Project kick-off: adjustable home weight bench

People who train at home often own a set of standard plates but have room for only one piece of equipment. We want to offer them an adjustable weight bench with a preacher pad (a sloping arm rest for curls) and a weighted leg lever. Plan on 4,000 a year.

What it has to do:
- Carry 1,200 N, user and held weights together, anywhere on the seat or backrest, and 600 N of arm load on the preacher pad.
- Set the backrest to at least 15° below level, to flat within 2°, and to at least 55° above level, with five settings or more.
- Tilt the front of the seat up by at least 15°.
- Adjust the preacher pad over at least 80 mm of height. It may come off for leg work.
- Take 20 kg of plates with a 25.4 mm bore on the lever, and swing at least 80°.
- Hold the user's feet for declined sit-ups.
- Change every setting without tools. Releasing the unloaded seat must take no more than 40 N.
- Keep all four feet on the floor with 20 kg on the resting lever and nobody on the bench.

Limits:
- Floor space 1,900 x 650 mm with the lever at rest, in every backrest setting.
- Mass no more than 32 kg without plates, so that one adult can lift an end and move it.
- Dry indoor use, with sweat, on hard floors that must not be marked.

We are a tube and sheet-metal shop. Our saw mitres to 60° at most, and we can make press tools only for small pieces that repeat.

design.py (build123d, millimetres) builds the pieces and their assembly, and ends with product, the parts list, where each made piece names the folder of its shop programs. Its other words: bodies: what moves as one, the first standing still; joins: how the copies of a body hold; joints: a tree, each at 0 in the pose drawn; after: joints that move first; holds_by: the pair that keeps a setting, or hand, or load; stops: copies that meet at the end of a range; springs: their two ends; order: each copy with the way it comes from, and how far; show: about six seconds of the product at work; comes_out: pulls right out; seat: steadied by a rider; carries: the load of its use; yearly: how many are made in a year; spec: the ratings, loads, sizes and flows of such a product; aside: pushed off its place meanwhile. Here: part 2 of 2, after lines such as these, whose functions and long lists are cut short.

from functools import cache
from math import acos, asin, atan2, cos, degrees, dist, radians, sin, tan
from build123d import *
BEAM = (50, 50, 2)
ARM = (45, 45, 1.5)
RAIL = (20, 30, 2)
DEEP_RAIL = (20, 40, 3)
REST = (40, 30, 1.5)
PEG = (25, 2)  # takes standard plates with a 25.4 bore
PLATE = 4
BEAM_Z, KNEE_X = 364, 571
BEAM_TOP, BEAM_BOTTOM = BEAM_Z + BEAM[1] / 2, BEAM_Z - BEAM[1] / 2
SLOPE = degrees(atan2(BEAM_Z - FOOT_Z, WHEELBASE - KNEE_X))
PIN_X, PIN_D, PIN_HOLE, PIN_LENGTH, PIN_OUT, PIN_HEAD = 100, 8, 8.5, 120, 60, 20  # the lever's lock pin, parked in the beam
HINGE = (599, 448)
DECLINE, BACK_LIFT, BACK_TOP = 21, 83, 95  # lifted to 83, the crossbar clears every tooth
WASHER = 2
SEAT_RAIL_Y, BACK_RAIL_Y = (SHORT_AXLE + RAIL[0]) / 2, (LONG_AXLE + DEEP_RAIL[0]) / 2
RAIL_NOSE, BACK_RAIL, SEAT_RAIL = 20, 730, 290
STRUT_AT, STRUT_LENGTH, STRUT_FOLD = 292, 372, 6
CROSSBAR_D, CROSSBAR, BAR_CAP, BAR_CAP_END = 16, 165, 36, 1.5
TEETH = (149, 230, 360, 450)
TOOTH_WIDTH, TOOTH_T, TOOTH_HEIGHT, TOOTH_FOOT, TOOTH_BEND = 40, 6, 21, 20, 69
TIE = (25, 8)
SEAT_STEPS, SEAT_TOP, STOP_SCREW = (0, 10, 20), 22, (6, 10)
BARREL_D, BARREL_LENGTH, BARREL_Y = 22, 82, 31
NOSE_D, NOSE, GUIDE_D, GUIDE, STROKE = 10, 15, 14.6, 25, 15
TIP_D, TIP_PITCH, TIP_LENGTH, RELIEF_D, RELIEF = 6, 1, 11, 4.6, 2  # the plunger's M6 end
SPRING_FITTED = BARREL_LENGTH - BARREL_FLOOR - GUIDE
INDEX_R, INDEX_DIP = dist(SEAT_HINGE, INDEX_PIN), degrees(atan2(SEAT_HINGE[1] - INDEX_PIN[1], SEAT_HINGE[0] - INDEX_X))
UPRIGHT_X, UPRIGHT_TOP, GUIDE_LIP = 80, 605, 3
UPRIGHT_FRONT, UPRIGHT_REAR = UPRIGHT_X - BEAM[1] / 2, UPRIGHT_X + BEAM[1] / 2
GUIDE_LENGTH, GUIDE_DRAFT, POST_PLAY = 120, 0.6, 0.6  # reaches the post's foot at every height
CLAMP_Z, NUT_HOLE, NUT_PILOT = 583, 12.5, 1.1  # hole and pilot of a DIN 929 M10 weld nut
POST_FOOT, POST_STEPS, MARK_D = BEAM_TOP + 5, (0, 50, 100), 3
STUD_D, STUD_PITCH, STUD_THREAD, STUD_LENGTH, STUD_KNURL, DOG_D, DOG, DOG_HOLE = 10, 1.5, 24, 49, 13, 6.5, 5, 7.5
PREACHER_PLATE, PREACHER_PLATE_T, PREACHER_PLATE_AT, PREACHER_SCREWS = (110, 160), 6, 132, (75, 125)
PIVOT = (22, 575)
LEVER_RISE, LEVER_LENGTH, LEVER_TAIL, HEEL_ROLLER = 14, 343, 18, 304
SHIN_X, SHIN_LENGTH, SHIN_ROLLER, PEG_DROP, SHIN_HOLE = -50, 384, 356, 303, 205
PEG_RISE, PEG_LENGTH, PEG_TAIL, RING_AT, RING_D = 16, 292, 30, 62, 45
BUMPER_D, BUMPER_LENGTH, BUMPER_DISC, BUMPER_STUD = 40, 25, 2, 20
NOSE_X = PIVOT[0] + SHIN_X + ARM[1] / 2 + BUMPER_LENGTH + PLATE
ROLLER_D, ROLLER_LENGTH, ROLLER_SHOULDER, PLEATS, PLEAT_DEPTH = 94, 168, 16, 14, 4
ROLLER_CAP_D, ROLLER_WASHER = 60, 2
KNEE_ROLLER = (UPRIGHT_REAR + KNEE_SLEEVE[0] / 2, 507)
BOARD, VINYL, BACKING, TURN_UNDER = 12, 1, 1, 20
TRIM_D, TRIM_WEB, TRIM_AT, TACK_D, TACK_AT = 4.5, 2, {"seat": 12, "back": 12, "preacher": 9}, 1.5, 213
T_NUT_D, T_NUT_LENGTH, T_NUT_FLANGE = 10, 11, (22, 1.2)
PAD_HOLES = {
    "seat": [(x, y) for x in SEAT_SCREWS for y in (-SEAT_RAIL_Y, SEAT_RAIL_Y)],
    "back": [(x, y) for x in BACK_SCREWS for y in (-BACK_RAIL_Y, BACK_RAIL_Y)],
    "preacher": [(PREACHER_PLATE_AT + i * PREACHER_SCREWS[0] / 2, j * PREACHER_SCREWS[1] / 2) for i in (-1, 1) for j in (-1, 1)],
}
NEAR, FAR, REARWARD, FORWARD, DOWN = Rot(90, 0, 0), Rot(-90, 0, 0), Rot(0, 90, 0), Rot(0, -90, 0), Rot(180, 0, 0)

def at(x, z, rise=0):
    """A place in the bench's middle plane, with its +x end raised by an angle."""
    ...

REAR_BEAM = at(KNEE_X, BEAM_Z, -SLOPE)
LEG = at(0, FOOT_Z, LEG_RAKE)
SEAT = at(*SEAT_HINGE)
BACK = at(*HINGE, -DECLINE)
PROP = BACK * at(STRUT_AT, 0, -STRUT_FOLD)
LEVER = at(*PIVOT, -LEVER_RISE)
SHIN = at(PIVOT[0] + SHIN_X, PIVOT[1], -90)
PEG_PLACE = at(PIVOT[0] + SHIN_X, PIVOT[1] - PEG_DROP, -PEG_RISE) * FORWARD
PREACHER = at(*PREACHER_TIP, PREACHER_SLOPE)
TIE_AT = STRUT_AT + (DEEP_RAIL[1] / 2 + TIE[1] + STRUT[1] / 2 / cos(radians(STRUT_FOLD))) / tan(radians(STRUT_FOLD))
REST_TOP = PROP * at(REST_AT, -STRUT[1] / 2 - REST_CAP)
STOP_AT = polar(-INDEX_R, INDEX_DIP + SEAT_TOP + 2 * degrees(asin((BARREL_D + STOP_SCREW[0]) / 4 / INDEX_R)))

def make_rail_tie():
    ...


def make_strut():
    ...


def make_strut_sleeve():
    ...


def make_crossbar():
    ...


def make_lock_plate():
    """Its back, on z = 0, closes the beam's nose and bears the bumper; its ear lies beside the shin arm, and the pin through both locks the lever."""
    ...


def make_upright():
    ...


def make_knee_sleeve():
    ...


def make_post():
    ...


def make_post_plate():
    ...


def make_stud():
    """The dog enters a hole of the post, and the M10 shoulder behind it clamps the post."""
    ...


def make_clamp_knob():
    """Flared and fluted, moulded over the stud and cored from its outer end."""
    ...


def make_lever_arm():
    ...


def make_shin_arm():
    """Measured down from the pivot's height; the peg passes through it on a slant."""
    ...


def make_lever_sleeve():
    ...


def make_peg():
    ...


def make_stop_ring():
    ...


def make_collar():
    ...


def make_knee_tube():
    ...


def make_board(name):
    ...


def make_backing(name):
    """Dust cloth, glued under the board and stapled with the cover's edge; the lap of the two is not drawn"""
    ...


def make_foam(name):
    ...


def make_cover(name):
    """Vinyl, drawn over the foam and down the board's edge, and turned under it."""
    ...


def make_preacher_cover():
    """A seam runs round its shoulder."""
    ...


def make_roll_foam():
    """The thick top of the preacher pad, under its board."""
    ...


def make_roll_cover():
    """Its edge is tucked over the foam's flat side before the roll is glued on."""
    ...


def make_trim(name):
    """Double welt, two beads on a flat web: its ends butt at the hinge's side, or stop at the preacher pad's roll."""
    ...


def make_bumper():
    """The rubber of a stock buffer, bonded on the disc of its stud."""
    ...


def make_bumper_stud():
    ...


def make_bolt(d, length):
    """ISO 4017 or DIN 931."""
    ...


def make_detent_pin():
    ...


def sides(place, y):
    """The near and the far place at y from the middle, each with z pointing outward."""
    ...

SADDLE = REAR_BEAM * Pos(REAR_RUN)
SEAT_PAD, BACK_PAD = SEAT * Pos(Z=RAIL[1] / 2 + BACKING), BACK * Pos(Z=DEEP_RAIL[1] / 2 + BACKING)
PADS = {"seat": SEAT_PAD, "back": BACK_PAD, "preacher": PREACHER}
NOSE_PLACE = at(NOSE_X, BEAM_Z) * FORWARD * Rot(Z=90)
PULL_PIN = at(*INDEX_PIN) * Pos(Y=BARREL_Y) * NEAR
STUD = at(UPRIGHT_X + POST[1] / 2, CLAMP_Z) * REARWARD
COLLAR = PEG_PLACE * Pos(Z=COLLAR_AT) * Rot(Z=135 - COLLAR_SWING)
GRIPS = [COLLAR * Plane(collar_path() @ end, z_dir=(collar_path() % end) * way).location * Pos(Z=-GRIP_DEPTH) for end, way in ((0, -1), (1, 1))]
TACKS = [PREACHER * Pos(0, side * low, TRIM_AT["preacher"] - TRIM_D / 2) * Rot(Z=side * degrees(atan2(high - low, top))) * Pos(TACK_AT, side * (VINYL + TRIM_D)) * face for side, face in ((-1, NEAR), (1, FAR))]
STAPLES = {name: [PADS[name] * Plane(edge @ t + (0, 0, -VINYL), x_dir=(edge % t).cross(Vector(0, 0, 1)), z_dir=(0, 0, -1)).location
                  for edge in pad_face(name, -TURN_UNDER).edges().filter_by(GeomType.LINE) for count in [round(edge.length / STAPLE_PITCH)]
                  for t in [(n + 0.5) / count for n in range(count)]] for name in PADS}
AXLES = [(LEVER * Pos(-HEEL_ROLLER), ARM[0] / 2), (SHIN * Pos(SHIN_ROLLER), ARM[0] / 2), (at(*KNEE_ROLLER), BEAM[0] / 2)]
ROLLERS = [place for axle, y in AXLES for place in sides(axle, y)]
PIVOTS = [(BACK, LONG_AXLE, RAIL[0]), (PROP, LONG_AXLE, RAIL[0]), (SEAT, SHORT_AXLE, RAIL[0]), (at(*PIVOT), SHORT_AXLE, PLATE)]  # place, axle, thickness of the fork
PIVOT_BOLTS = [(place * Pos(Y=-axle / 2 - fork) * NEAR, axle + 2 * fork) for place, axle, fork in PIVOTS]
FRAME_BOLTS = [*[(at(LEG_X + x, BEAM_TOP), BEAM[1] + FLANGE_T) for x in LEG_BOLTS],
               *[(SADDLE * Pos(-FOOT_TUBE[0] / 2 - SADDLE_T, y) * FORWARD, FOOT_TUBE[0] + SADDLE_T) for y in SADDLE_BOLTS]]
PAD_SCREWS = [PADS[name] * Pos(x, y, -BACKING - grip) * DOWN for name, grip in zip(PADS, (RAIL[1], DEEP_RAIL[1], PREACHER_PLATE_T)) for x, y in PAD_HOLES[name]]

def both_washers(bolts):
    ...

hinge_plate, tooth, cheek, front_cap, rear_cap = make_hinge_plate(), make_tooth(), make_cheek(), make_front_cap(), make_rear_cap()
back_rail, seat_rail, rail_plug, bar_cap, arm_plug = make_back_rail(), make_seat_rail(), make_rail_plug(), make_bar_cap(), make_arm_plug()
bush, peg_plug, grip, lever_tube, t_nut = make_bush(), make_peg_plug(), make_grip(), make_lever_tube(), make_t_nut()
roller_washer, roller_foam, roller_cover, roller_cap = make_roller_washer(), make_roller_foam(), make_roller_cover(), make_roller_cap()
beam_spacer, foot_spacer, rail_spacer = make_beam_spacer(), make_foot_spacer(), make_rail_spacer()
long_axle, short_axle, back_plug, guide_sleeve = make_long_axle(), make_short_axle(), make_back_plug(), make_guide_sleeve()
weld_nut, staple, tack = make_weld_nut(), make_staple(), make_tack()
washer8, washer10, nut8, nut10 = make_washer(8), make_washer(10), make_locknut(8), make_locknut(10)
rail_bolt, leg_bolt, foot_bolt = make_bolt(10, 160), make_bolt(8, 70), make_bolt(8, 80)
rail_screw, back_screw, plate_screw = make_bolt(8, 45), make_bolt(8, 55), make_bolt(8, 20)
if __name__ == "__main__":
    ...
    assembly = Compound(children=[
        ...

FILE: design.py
        *[BACK * Pos(Y=y) * back_rail for y in (-BACK_RAIL_Y, BACK_RAIL_Y)],  # Back rail
        *[end * rail_spacer for place, axle, fork in PIVOTS[:3] for end in sides(place, (axle + fork) / 2)],  # Rail spacer
        BACK * at(TIE_AT + TIE[0] / 2, -(DEEP_RAIL[1] + TIE[1]) / 2) * make_rail_tie(),  # Rail tie-1

        *[SEAT * Pos(x, y) * end * rail_plug for x, end in ((-SEAT_RAIL, FORWARD), (RAIL_NOSE, REARWARD)) for y in (-SEAT_RAIL_Y, SEAT_RAIL_Y)],  # Rail plug
        *[BACK * Pos(x, y) * end * back_plug for x, end in ((-RAIL_NOSE, FORWARD), (BACK_RAIL, REARWARD)) for y in (-BACK_RAIL_Y, BACK_RAIL_Y)],  # Back plug
        PROP * make_strut(),  # Strut-1
        PROP * NEAR * make_strut_sleeve(),  # Strut sleeve-1
        PROP * Pos(STRUT_LENGTH) * NEAR * make_crossbar(),  # Crossbar-1
        *[place * bar_cap for place in sides(PROP * Pos(STRUT_LENGTH), CROSSBAR / 2 + BAR_CAP_END - BAR_CAP)],  # Bar cap
        NOSE_PLACE * make_lock_plate(),  # Lock plate-1
        at(UPRIGHT_X, 0, 90) * make_upright(),  # Upright-1
        *[at(*PIVOT) * Pos(Y=y) * NEAR * cheek for y in (-BEAM[0] / 2, BEAM[0] / 2 + PLATE)],  # Cheek
        at(*KNEE_ROLLER) * NEAR * make_knee_sleeve(),  # Knee sleeve-1
        *[at(x, z) * REARWARD * weld_nut for x, z in ((UPRIGHT_REAR, CLAMP_Z), (NOSE_X, BEAM_Z))],  # Weld nut
        NOSE_PLACE * Pos(Z=PLATE) * make_bumper_stud(),  # Bumper stud-1
        NOSE_PLACE * Pos(Z=PLATE + BUMPER_DISC) * make_bumper(),  # Bumper-1
        *[at(UPRIGHT_X, UPRIGHT_TOP, 90) * Rot(X=turn) * guide_sleeve for turn in (0, 180)],  # Guide sleeve
        at(PIN_X, BEAM_Z) * Pos(Y=-BEAM[0] / 2 - PIN_OUT) * NEAR * make_detent_pin(),  # Detent pin-1
        at(UPRIGHT_X, POST_FOOT, 90) * make_post(),  # Post-1
        PREACHER * Pos(PREACHER_PLATE_AT, 0, -BACKING - PREACHER_PLATE_T) * make_post_plate(),  # Post plate-1
        STUD * make_stud(),  # Stud-1
        STUD * Pos(Z=STUD_LENGTH - STUD_KNURL) * make_clamp_knob(),  # Clamp knob-1
        LEVER * make_lever_arm(),  # Lever arm-1
        SHIN * make_shin_arm(),  # Shin arm-1
        LEVER * NEAR * make_lever_sleeve(),  # Lever sleeve-1
        *[place * arm_plug for place in (LEVER * Pos(-LEVER_LENGTH) * FORWARD, SHIN * Pos(SHIN_LENGTH) * REARWARD)],  # Arm plug
        PEG_PLACE * Pos(Z=(PEG_LENGTH - PEG_TAIL) / 2) * make_peg(),  # Peg-1
        PEG_PLACE * Pos(Z=RING_AT) * make_stop_ring(),  # Stop ring-1
        *[PEG_PLACE * end * peg_plug for end in (Pos(Z=PEG_LENGTH), Pos(Z=-PEG_TAIL) * DOWN)],  # Peg plug
        COLLAR * make_collar(),  # Collar-1
        *[place * grip for place in GRIPS],  # Grip
        *[axle * NEAR * lever_tube for axle, y in AXLES[:2]],  # Lever tube
        AXLES[2][0] * NEAR * make_knee_tube(),  # Knee tube-1
        *[place * roller_washer for place in ROLLERS],  # Roller washer
        *[place * Pos(Z=ROLLER_WASHER + ROLLER_LENGTH / 2) * roller_foam for place in ROLLERS],  # Roller foam
        *[place * Pos(Z=ROLLER_WASHER + ROLLER_LENGTH / 2) * roller_cover for place in ROLLERS],  # Roller cover
        *[place * Pos(Z=ROLLER_WASHER + ROLLER_LENGTH) * roller_cap for place in ROLLERS],  # Roller cap
        SEAT_PAD * make_board("seat"),  # Seat board-1
        SEAT_PAD * make_foam("seat"),  # Seat foam-1
        SEAT_PAD * make_cover("seat"),  # Seat cover-1
        SEAT_PAD * make_backing("seat"),  # Seat backing-1
        SEAT_PAD * Pos(Z=TRIM_AT["seat"]) * make_trim("seat"),  # Seat trim-1
        BACK_PAD * make_board("back"),  # Back board-1
        BACK_PAD * make_foam("back"),  # Back foam-1
        BACK_PAD * make_cover("back"),  # Back cover-1
        BACK_PAD * make_backing("back"),  # Back backing-1
        BACK_PAD * Pos(Z=TRIM_AT["back"]) * make_trim("back"),  # Back trim-1
        PREACHER * make_board("preacher"),  # Preacher board-1
        PREACHER * make_foam("preacher"),  # Preacher foam-1
        PREACHER * make_preacher_cover(),  # Preacher cover-1
        PREACHER * make_backing("preacher"),  # Preacher backing-1
        PREACHER * Pos(Z=TRIM_AT["preacher"]) * make_trim("preacher"),  # Preacher trim-1
        *[place * tack for place in TACKS],  # Tack
        *[place * staple for place in STAPLES["seat"]],  # Seat staple
        *[place * staple for place in STAPLES["back"]],  # Back staple
        *[place * staple for place in STAPLES["preacher"]],  # Preacher staple
        PREACHER * DOWN * make_roll_foam(),  # Roll foam-1
        PREACHER * DOWN * make_roll_cover(),  # Roll cover-1
        *[PADS[name] * Pos(x, y, BOARD) * t_nut for name in PADS for x, y in PAD_HOLES[name]],  # T-nut

        *[place * Pos(Z=1.6) * rail_screw for place in PAD_SCREWS[:4]],  # Rail screw
        *[place * Pos(Z=1.6) * back_screw for place in PAD_SCREWS[4:8]],  # Back screw
        *[place * Pos(Z=1.6) * plate_screw for place in PAD_SCREWS[8:]],  # Plate screw
        *[place * washer8 for place in PAD_SCREWS],  # Pad washer
        *[head * Pos(Z=1.6) * leg_bolt for head, grip in FRAME_BOLTS[:2]],  # Leg bolt
        *[head * Pos(Z=1.6) * foot_bolt for head, grip in FRAME_BOLTS[2:]],  # Foot bolt
        *[place * washer8 for place in both_washers(FRAME_BOLTS)],  # Frame washer
        *[head * Pos(Z=-grip - 1.6) * DOWN * nut8 for head, grip in FRAME_BOLTS],  # Frame nut
        *[head * Pos(Z=WASHER) * rail_bolt for head, grip in PIVOT_BOLTS[:2]],  # Rail bolt
        PIVOT_BOLTS[2][0] * Pos(Z=WASHER) * make_bolt(10, 110),  # Seat bolt-1
        PIVOT_BOLTS[3][0] * Pos(Z=WASHER) * make_bolt(10, 75),  # Lever bolt-1
        *[place * washer10 for place in both_washers(PIVOT_BOLTS)],  # Pivot washer
        *[head * Pos(Z=-grip - WASHER) * DOWN * nut10 for head, grip in PIVOT_BOLTS],  # Pivot nut
    ])


def copies(name, *numbers):
    return [f"{name}-{n}" for n in numbers or (1,)]

def put(names, way=(0, 0, 1), travel=60):
    """A step of assembly; a place stands for the way of its z axis."""
    way = way.z_axis.direction if isinstance(way, Location) else way
    return {"put": [names] if isinstance(names, str) else names, "from": [round(v, 5) for v in way], "travel": travel}


def pair(name, travel=50, first=1):
    return [put(f"{name}-{first}", (0, -1, 0), travel), put(f"{name}-{first + 1}", (0, 1, 0), travel)]


def unit(name, way, travel, *steps):
    """Built aside, then put in as one."""
    return [{"group": name, "steps": list(steps)}, put("@" + name, way, travel)]


def bolted(bolt, washers, nut, place, travel, run=22):
    return [put(washers[0], place, 10), put(bolt, place, travel), put(washers[1], place * DOWN, run), put(nut, place * DOWN, run - 1.5)]


def pivoted(n, bolt):
    return bolted(bolt, copies("Pivot washer", 2 * n - 1, 2 * n), f"Pivot nut-{n}", NEAR, 165)


def bushed(n, axle):
    return [*pair("Bush", 20, 2 * n - 1), put(axle, LEFT, 105)]


def staples(name):
    return copies(f"{name} staple", *range(1, len(STAPLES[name.lower()]) + 1))


def upholstered(name, nuts):
    """The welt is sewn on the loose cover, which is then drawn over the pad and stapled under its board."""
    place, pad = PADS[name.lower()], lambda part: f"{name} {part}-1"
    return [put(pad("board")), put(copies("T-nut", *nuts), place, 15), put(pad("foam"), place), *unit(f"{name} vinyl", place, 90, put(pad("cover")), put(pad("trim"), place)),
            put(pad("backing"), place * DOWN, 10), put(staples(name), place * DOWN, 10)]


def screwed(screws, washers, place):
    """Pad screws are tightened to 5 N m: what a T-nut in plywood and a hollow rail bear."""
    return [put(copies("Pad washer", *washers), place * DOWN, 10), put(screws, place * DOWN, 56)]


def setting(along, above=CROSSBAR_D / 2):
    """The angles of backrest and strut that put the crossbar at a place over the rear beam."""
    bar = (REAR_BEAM * at(along, BEAM[1] / 2 + above)).position - BACK.position
    rise = degrees(acos((STRUT_AT**2 + bar.length**2 - STRUT_LENGTH**2) / (2 * STRUT_AT * bar.length)) + atan2(bar.Z, bar.X))
    knee = degrees(acos((STRUT_AT**2 + STRUT_LENGTH**2 - bar.length**2) / (2 * STRUT_AT * STRUT_LENGTH)))
    return {"backrest": round(rise + DECLINE, 2), "strut": round(180 - knee - STRUT_FOLD, 2)}


NOTCHES = [x - (CROSSBAR_D / 2 + 2 * TOOTH_T + (CROSSBAR_D / 2 - 2 * TOOTH_T) * cos(radians(TOOTH_BEND))) / sin(radians(TOOTH_BEND)) for x in TEETH]
STRUT_DROP = (REAR_BEAM.inverse() * at(*HINGE, BACK_LIFT) * Pos(STRUT_AT)).position.Z - (BEAM[1] + CROSSBAR_D) / 2
STRUT_SWING = round(BACK_LIFT - STRUT_FOLD + SLOPE + degrees(asin(STRUT_DROP / STRUT_LENGTH)), 2)
SEAT_DROP = round(INDEX_DIP - degrees(asin((RAIL[1] + BARREL_D) / 2 / INDEX_R)), 2)
RIM = Vector(UPRIGHT_FRONT, UPRIGHT_TOP) - PIVOT
LEVER_SWING = round(180 - LEVER_RISE - degrees(atan2(RIM.Y, RIM.X) + asin(ARM[1] / 2 / RIM.length)), 2)
KNOB_TURNS, KNOB_OUT, POST_OUT, POST_AWAY = 4, 9, UPRIGHT_TOP + GUIDE_LIP - POST_FOOT + 5, 550
S235, S355, PAINT, PLASTIC, VINYL_BLACK, RED = "mild steel S235", "structural steel S355", "#18181a paint", "#1a1a1c plastic", "#202024 plastic", "#e0182a plastic"
MADE = {
    (S235, PAINT): ["Saddle", "Hinge plate", "Hinge sleeve", "Rest", "Barrel", "Rear stabiliser", "Front leg", "Leg flange",
                    "Front stabiliser", "Index plate", "Rail tie", "Strut", "Strut sleeve", "Crossbar", "Lock plate", "Upright", "Cheek",
                    "Knee sleeve", "Post", "Post plate", "Lever arm", "Shin arm", "Lever sleeve", "Peg", "Stop ring", "Lever tube", "Knee tube",
                    "Beam spacer", "Foot spacer", "Seat tie", "Seat sleeve"],
    (S355, PAINT): ["Seat beam", "Rear beam", "Tooth", "Seat rail", "Back rail", "Rail spacer"],
    (S355, "zinc steel"): ["Long axle", "Short axle"],
    ("free-cutting steel 11SMnPb30", "zinc steel"): ["Plunger", "Stud"],
    ("spring steel", "blackened steel"): ["Spring"],
    ("PP", PLASTIC): ["Roller cap", "Roller washer", "Guide sleeve", "Clamp knob"],
    ("TPE", PLASTIC): ["Front cap", "Rear cap"],
    ("PVC", VINYL_BLACK): ["Roller cover"],
    ("PA6", PLASTIC): ["Bush"],
    ("ABS", "#e8b80c plastic"): ["Pull knob"],
    ("TPE", RED): ["Bar cap"],
    ("plywood", "plywood"): ["Seat board", "Back board", "Preacher board"],
    ("foam", "#303032 plastic"): ["Seat foam", "Back foam", "Preacher foam", "Roll foam", "Roller foam"],
    ("fabric", VINYL_BLACK): ["Seat cover", "Back cover", "Preacher cover", "Roll cover", "Seat backing", "Back backing", "Preacher backing"],
}
BOUGHT = {"Rail screw": "ISO4017 M8x45", "Back screw": "ISO4017 M8x55", "Plate screw": "ISO4017 M8x20", "Leg bolt": "ISO4017 M8x70", "Foot bolt": "ISO4017 M8x80",
          "Pad washer": "ISO7089 M8", "Frame washer": "ISO7089 M8", "Pivot washer": "ISO7089 M10", "Stop screw": "ISO4762 M6x10",
          "Frame nut": "ISO7040 M8", "Pivot nut": "ISO7040 M10", "Insert": "INSERT M6x12"}


def thread(male, d, pitch, start, end):
    return {"threads": [{"male": male, "d": d, "pitch": pitch, "from": [0, 0, start], "to": [0, 0, end]}]}


def pad_copies(name):
    return [*[f"{name} {part}-1" for part in ("board", "foam", "cover", "backing", "trim")], *staples(name)]


def joined(how, piece, *others):
    return [[piece, other, how] for other in others]


pieces = {name: {"folder": name.lower().replace(" ", "_"), "material": material, "finish": finish} for (material, finish), names in MADE.items() for name in names}
pieces |= {name: {"bought": size} for name, size in BOUGHT.items()}
pieces |= {
    "Rail bolt": {"bought": "DIN931 M10x160 8.8 hexagon bolt", "material": "bolt steel 23MnB4", "finish": "zinc steel", "grams": 108, **thread(True, 10, 1.5, -128, -160)},
    "Seat bolt": {"bought": "DIN931 M10x110 8.8 hexagon bolt", "material": "bolt steel 23MnB4", "finish": "zinc steel", "grams": 78, **thread(True, 10, 1.5, -84, -110)},
    "Lever bolt": {"bought": "DIN931 M10x75 8.8 hexagon bolt", "material": "bolt steel 23MnB4", "finish": "zinc steel", "grams": 56, **thread(True, 10, 1.5, -49, -75)},
    "Weld nut": {"bought": "DIN929 M10 weld nut", "material": S235, "finish": PAINT, "grams": 11, **thread(False, STUD_D, STUD_PITCH, -NUT_PILOT, 8)},
    "T-nut": {"bought": "pronged T-nut M8 x 11", "material": "steel DC01", "finish": "zinc steel", "grams": 6, **thread(False, 8, 1.25, -T_NUT_LENGTH, T_NUT_FLANGE[1])},
    "Collar": {"bought": "barbell spring clip for 25 mm bars", "material": "spring steel", "finish": "chrome", "grams": 40, "flexible": True},
    "Grip": {"bought": "barbell spring clip for 25 mm bars", "material": "TPE", "finish": PLASTIC, "grams": 4},
    "Tack": {"bought": "upholstery nail 1.5 x 16", "material": "brass C260", "finish": "brass", "grams": 1},
    "Detent pin": {"bought": "detent pin 8 x 120 with sprung ball", "material": "steel C45", "finish": "chrome", "grams": 80},
    "Bumper": {"bought": "rubber buffer 40 x 25 with M10 x 20 stud", "material": "rubber NR", "finish": "black rubber", "grams": 33},
    "Bumper stud": {"bought": "rubber buffer 40 x 25 with M10 x 20 stud", "material": "steel DC01", "finish": "blackened steel", "grams": 30,
                    **thread(True, STUD_D, STUD_PITCH, 0, -BUMPER_STUD)},
}
for name, tube, grams in (("Arm", ARM, 10), ("Rail", RAIL, 3), ("Back", DEEP_RAIL, 4), ("Rest", REST, 6), ("Peg", PEG, 3)):
    pieces[f"{name} plug"] = {"bought": f"ribbed insert for tube {' x '.join(map(str, tube))}", "material": "LDPE", "finish": PLASTIC, "grams": grams}
for name, grams in (("Seat", 45), ("Back", 75), ("Preacher", 45)):
    pieces[f"{name} trim"] = {"bought": f"double welt 9 mm, cut from the roll for the {name.lower()} pad", "material": "PVC", "finish": RED, "grams": grams}
    pieces[f"{name} staple"] = {"bought": "upholstery staple 13 x 8", "material": "steel DC01", "finish": "zinc steel", "grams": 0.1}
pieces["Plunger"] |= thread(True, TIP_D, TIP_PITCH, BARREL_LENGTH + RELIEF, BARREL_LENGTH + TIP_LENGTH)
pieces["Index plate"]["threads"] = [{"male": False, "d": STOP_SCREW[0], "pitch": 1, "from": [*STOP_AT, 0], "to": [*STOP_AT, PLATE]}]
pieces["Stud"] |= thread(True, STUD_D, STUD_PITCH, 0, STUD_THREAD)
pieces["Roller cap"]["flexible"] = True  # a thin shell, squeezed by its tube
pieces["Roller cover"]["set"] = True
ROLLER_PARTS = ("Roller washer", "Roller foam", "Roller cover", "Roller cap")
ROLLER_TUBES = 2 * ["Lever tube-1"] + 2 * ["Lever tube-2"] + 2 * ["Knee tube-1"]
FRONT, REAR, LEFT, RIGHT = (-1, 0, 0), (1, 0, 0), (0, -1, 0), (0, 1, 0)

product = {
    "name": "Adjustable weight bench with preacher pad and leg lever",
    "yearly": 4000,
    "pieces": pieces,
    "bodies": {
        "frame": ["Seat beam-1"],
        "back": ["Rail tie-1", *pad_copies("Back"), *[c for name in ("Back rail", "Long axle", "Rail bolt", "Pivot nut") for c in copies(name, 1, 2)],
                 *[c for name in ("Back plug", "Rail spacer", "Back screw", "Pivot washer") for c in copies(name, 1, 2, 3, 4)],
                 *[c for name in ("T-nut", "Pad washer") for c in copies(name, 5, 6, 7, 8)]],
        "strut": ["Strut-1", "Strut sleeve-1", "Crossbar-1", *copies("Bar cap", 1, 2), *copies("Bush", 3, 4)],
        "seat": [*copies("Seat rail", 1, 2), "Seat tie-1", "Index plate-1", "Stop screw-1", *pad_copies("Seat"), "Short axle-1", "Seat bolt-1", "Pivot nut-3",
                 *[c for name in ("Rail spacer", "Pivot washer") for c in copies(name, 5, 6)],
                 *[c for name in ("Rail plug", "T-nut", "Rail screw", "Pad washer") for c in copies(name, 1, 2, 3, 4)]],
        "plunger": ["Plunger-1", "Pull knob-1", "Insert-1"],
        "post": ["Post-1", "Post plate-1", *pad_copies("Preacher"), "Roll foam-1", "Roll cover-1", *copies("Tack", 1, 2), *copies("Plate screw", 1, 2, 3, 4),
                 *[c for name in ("T-nut", "Pad washer") for c in copies(name, 9, 10, 11, 12)]],
        "knob": ["Stud-1", "Clamp knob-1"],
        "lever": ["Lever arm-1", "Shin arm-1", "Lever sleeve-1", "Peg-1", "Stop ring-1", "Collar-1", *copies("Bush", 7, 8),
                  *[c for name in ("Arm plug", "Peg plug", "Grip", "Lever tube") for c in copies(name, 1, 2)],
                  *[c for name in ROLLER_PARTS for c in copies(name, 1, 2, 3, 4)]],
    },
    "joins": [  # MIG welds, ground flush on the spacers; the weld nuts are projection welded
        *joined("weld", "Seat beam-1", "Rear beam-1", "Barrel-1", "Upright-1", "Lock plate-1", *copies("Hinge plate", 1, 2), *copies("Beam spacer", 1, 2)),
        *joined("weld", "Rear stabiliser-1", *copies("Foot spacer", 1, 2)),
        *joined("weld", "Rear beam-1", "Saddle-1", "Rest-1", *copies("Tooth", 1, 2, 3, 4)),
        *[[sleeve, plate, "weld"] for sleeve in ("Hinge sleeve-1", "Seat sleeve-1") for plate in copies("Hinge plate", 1, 2)],
        *joined("weld", "Front leg-1", "Leg flange-1", "Front stabiliser-1"),
        *joined("weld", "Index plate-1", "Seat rail-2"),
        *joined("weld", "Seat tie-1", *copies("Seat rail", 1, 2)),
        *[[f"Rail spacer-{n + 1}", f"{('Back', 'Seat')[n // 4]} rail-{n % 2 + 1}", "weld"] for n in range(6)],
        *joined("weld", "Rail tie-1", *copies("Back rail", 1, 2)),
        *joined("weld", "Strut-1", "Strut sleeve-1", "Crossbar-1"),
        *joined("weld", "Lock plate-1", "Weld nut-2"),
        *joined("weld", "Upright-1", "Knee sleeve-1", "Weld nut-1", *copies("Cheek", 1, 2)),
        *joined("weld", "Post-1", "Post plate-1"),
        *joined("weld", "Lever arm-1", "Shin arm-1", "Lever sleeve-1"),
        *joined("weld", "Peg-1", "Shin arm-1", "Stop ring-1"),
        *[[f"{part}-{n}", tube, "press"] for n in (1, 2) for part, tube in (
            ("Front cap", "Front stabiliser-1"), ("Rear cap", "Rear stabiliser-1"), ("Bar cap", "Crossbar-1"), ("Peg plug", "Peg-1"))],
        *[[f"Bush-{n + 1}", f"{('Hinge', 'Strut', 'Seat', 'Lever')[n // 2]} sleeve-1", "press"] for n in range(8)],
        *[[f"{end} plug-{n + 1}", f"{pad} rail-{n % 2 + 1}", "press"] for end, pad in (("Rail", "Seat"), ("Back", "Back")) for n in range(4)],
        *[[part, tube, "press"] for part, tube in (
            ("Rest plug-1", "Rest-1"), ("Arm plug-1", "Lever arm-1"), ("Arm plug-2", "Shin arm-1"), ("Insert-1", "Pull knob-1"))],
        *[[f"{part}-{n}", tube, "press"] for n, tube in enumerate(ROLLER_TUBES, 1) for part in ("Roller foam", "Roller cap")],
        *[[f"T-nut-{n + 1}", f"{('Seat', 'Back', 'Preacher')[n // 4]} board-1", "press"] for n in range(12)],  # hammered in; their prongs are not drawn
        *[[f"{pad} {a}-1", f"{pad} {b}-1", how] for pad in ("Seat", "Back", "Preacher") for a, b, how in (("foam", "board", "glue"), ("backing", "board", "glue"), ("trim", "cover", "sew"))],
        *joined("glue", "Roll foam-1", "Preacher backing-1", "Roll cover-1"), ["Roll cover-1", "Preacher cover-1", "glue"],
        ["Clamp knob-1", "Stud-1", "overmould"], ["Collar-1", "Peg-1", "clamp"], ["Detent pin-1", "Seat beam-1", "snap"],
        *[[half, "Upright-1", "snap"] for half in copies("Guide sleeve", 1, 2)], ["Insert-1", "Plunger-1", "glue"],  # threadlocker keeps the pull knob on
    ],
    "joints": [
        {"name": "backrest", "type": "hinge", "on": "frame", "moves": "back", "at": BACK.position, "axis": LEFT, "range": [0, DECLINE + BACK_TOP],
         "holds_by": ["Crossbar-1", "Tooth-2"]},  # or any other tooth, or the foot of the rest for the flat setting
        {"name": "strut", "type": "hinge", "on": "back", "moves": "strut", "at": PROP.position, "axis": RIGHT, "range": [0, STRUT_SWING],
         "after": {"backrest": DECLINE + BACK_LIFT}, "holds_by": "hand"},
        {"name": "plunger", "type": "slide", "on": "frame", "moves": "plunger", "at": PULL_PIN.position, "axis": LEFT, "range": [0, STROKE]},
        {"name": "seat", "type": "hinge", "on": "frame", "moves": "seat", "at": SEAT.position, "axis": RIGHT, "range": [-SEAT_DROP, SEAT_TOP],
         "after": {"plunger": STROKE}, "holds_by": ["Plunger-1", "Index plate-1"]},
        {"name": "knob", "type": "screw", "on": "frame", "moves": "knob", "at": STUD.position, "axis": REAR, "pitch": STUD_PITCH, "range": [0, 360 * KNOB_OUT],
         "comes_out": True},  # a quarter of a turn past 0 pushes the post across its play and clamps it
        {"name": "post", "type": "slide", "on": "frame", "moves": "post", "at": [UPRIGHT_X, 0, UPRIGHT_TOP], "axis": [0, 0, 1], "range": [BEAM_TOP - POST_FOOT, POST_OUT],
         "after": {"knob": 360 * KNOB_TURNS}, "comes_out": True, "holds_by": ["Stud-1", "Post-1"]},
        {"name": "lever", "type": "hinge", "on": "frame", "moves": "lever", "at": LEVER.position, "axis": RIGHT, "range": [0, LEVER_SWING],
         "after": {"knob": 360 * KNOB_TURNS, "post": POST_AWAY}, "holds_by": "hand"},  # the preacher pad is taken off for the full swing
    ],
    "stops": [  # the backrest has no hard stop at the top: its swing ends softly, pad against pad
        {"joint": "backrest", "at": 0, "between": ["Strut-1", "Rest plug-1"]},
        {"joint": "strut", "at": 0, "between": ["Strut-1", "Rail tie-1"]},
        {"joint": "strut", "at": STRUT_SWING, "between": ["Crossbar-1", "Rear beam-1"]},
        {"joint": "plunger", "at": 0, "between": ["Pull knob-1", "Barrel-1"]},
        {"joint": "plunger", "at": STROKE, "between": ["Plunger-1", "Barrel-1"]},
        {"joint": "seat", "at": -SEAT_DROP, "between": ["Seat rail-1", "Barrel-1"]},
        {"joint": "seat", "at": SEAT_TOP, "between": ["Stop screw-1", "Barrel-1"]},
        {"joint": "post", "at": BEAM_TOP - POST_FOOT, "between": ["Post-1", "Seat beam-1"]},
        {"joint": "lever", "at": 0, "between": ["Shin arm-1", "Bumper-1"]},
        {"joint": "lever", "at": LEVER_SWING, "between": ["Lever arm-1", "Upright-1"]},
    ],
    "springs": [{"copy": "Spring-1", "from": ["plunger", (PULL_PIN * Pos(Z=GUIDE)).position], "to": ["frame", (PULL_PIN * Pos(Z=GUIDE + SPRING_FITTED)).position]}],
    "order": [
        put("Seat beam-1"), put(copies("Beam spacer", 1, 2)), put("Rear beam-1", REAR), put("Saddle-1", SADDLE * REARWARD), put(copies("Hinge plate", 1, 2)),
        put(["Hinge sleeve-1", "Seat sleeve-1"], LEFT, 80), put(copies("Tooth", 1, 2, 3, 4), REAR_BEAM), put("Rest-1", REAR_BEAM), put("Barrel-1"),
        *unit("nose", FRONT, 60, put("Lock plate-1"), put("Weld nut-2", REAR)),
        *unit("upright", (0, 0, 1), 60, put("Upright-1"), *pair("Cheek"), put(["Knee sleeve-1", "Weld nut-1"], REAR)),
        put("Rest plug-1", REST_TOP), put(["Bumper stud-1", "Bumper-1"], FRONT, 25), *[put(half, travel=GUIDE_LENGTH + 5) for half in copies("Guide sleeve", 1, 2)],
        *unit("rear foot", SADDLE * REARWARD, 60, put("Rear stabiliser-1"), put(copies("Foot spacer", 1, 2), SADDLE * REARWARD, 70), *pair("Rear cap")),
        *unit("front leg", (0, 0, -1), 30, put("Front stabiliser-1"), put("Front leg-1", LEG * REARWARD), put("Leg flange-1"), *pair("Front cap")),
        *[step for n, (head, grip) in enumerate(FRAME_BOLTS) for step in bolted(
            f"{('Leg', 'Foot')[n // 2]} bolt-{n % 2 + 1}", copies("Frame washer", 2 * n + 1, 2 * n + 2), f"Frame nut-{n + 1}", head, 85, (14, 17)[n // 2])],
        put("Spring-1", RIGHT, 80), put("Plunger-1", RIGHT, 100), *unit("pull knob", LEFT, 20, put("Pull knob-1"), put("Insert-1", RIGHT, 20)),
        *bushed(1, "Long axle-1"), *bushed(3, "Short axle-1"),
        {"group": "seat frame", "steps": [put("Seat tie-1"), *pair("Seat rail"), *pair("Rail spacer", 25, 5), put("Index plate-1", (0, 0, -1)),
                                          put(copies("Rail plug", 1, 2), FRONT), put(copies("Rail plug", 3, 4), REAR)]},
        {**put("@seat frame", travel=160), "aside": {name: [0, -STROKE, 0] for name in ("Plunger-1", "Pull knob-1", "Insert-1")}},  # with the pin held out
        *pivoted(3, "Seat bolt-1"), put("Stop screw-1", RIGHT, 15),
        *unit("strut", PROP, 60, put("Strut-1"), put("Strut sleeve-1", PROP * FORWARD), put("Crossbar-1", PROP * REARWARD), *pair("Bar cap"), *bushed(2, "Long axle-2")),
        *unit("back frame", BACK, 60, put(copies("Back rail", 1, 2)), put("Rail tie-1", BACK * DOWN), *pair("Rail spacer", 25), *pair("Rail spacer", 25, 3),
              put(copies("Back plug", 1, 2), BACK * FORWARD), put(copies("Back plug", 3, 4), BACK * REARWARD)),
        *pivoted(1, "Rail bolt-1"), *pivoted(2, "Rail bolt-2"),
        *unit("seat pad", SEAT, 60, *upholstered("Seat", (1, 2, 3, 4))), *screwed(copies("Rail screw", 1, 2, 3, 4), (1, 2, 3, 4), SEAT),
        *unit("back pad", BACK, 60, *upholstered("Back", (5, 6, 7, 8))), *screwed(copies("Back screw", 1, 2, 3, 4), (5, 6, 7, 8), BACK),
        put("Detent pin-1", LEFT, 70),
        *unit("lever", FRONT, 80, put("Lever arm-1"), put("Lever sleeve-1", LEFT), put("Shin arm-1", (0, 0, -1)), put("Peg-1", PEG_PLACE, 80),
              put("Stop ring-1", PEG_PLACE, PEG_LENGTH), *bushed(4, "Short axle-2"), put("Arm plug-1", LEVER * FORWARD), put("Arm plug-2", (0, 0, -1)),
              put("Peg plug-1", PEG_PLACE), put("Peg plug-2", PEG_PLACE * DOWN)),
        *pivoted(4, "Lever bolt-1"),
        put([*copies("Lever tube", 1, 2), "Knee tube-1"], LEFT, 240),
        *[step for n, place in enumerate(ROLLERS, 1) for step in (
            put(f"Roller washer-{n}", place, 180),
            *unit(f"roller {n}", place, 180, put(f"Roller foam-{n}"), put(f"Roller cover-{n}", place, 200)), put(f"Roller cap-{n}", place, 25))],
        *unit("preacher", (0, 0, 1), POST_OUT, put("Post-1"), put("Post plate-1", PREACHER),
              *unit("preacher pad", PREACHER, 60, *upholstered("Preacher", (9, 10, 11, 12)),
                    *unit("roll", PREACHER * DOWN, 60, put("Roll foam-1"), put("Roll cover-1", PREACHER * DOWN)), put("Tack-1", TACKS[0], 20), put("Tack-2", TACKS[1], 20)),
              *screwed(copies("Plate screw", 1, 2, 3, 4), (9, 10, 11, 12), PREACHER)),
        *unit("clamp knob", REAR, 25, put("Stud-1"), put("Clamp knob-1", REAR, 20)),
        put(["Collar-1", *copies("Grip", 1, 2)], PEG_PLACE, 50),
    ],

    "show": [
        {"move": {"backrest": setting(NOTCHES[1] - 30, 55)["backrest"]}, "seconds": 1},
        {"move": setting(NOTCHES[1] - 30, 55), "seconds": 0.6},
        {"move": setting(NOTCHES[1] - 25, 9), "seconds": 0.3},
        {"move": setting(NOTCHES[1]), "seconds": 0.3},
        {"move": {"plunger": STROKE}, "seconds": 0.3},
        {"move": {"seat": SEAT_STEPS[1]}, "seconds": 0.5},
        {"move": {"plunger": 0}, "seconds": 0.2},
        {"move": {"lever": 60}, "seconds": 1},
        {"move": {"lever": 0}, "seconds": 0.8},
        {"move": {"knob": 360 * KNOB_TURNS}, "seconds": 0.5},
        {"move": {"post": POST_STEPS[1]}, "seconds": 0.6},
        {"move": {"knob": 0}, "seconds": 0.5},
    ],
    "carries": [{"on": ["Seat cover-1", "Back cover-1"], "newtons": 1200}, {"on": ["Peg-1"], "newtons": 200}, {"on": ["Preacher cover-1"], "newtons": 600}],
    "spec": {"size": [None, 570, None], "grams": 25000},
}
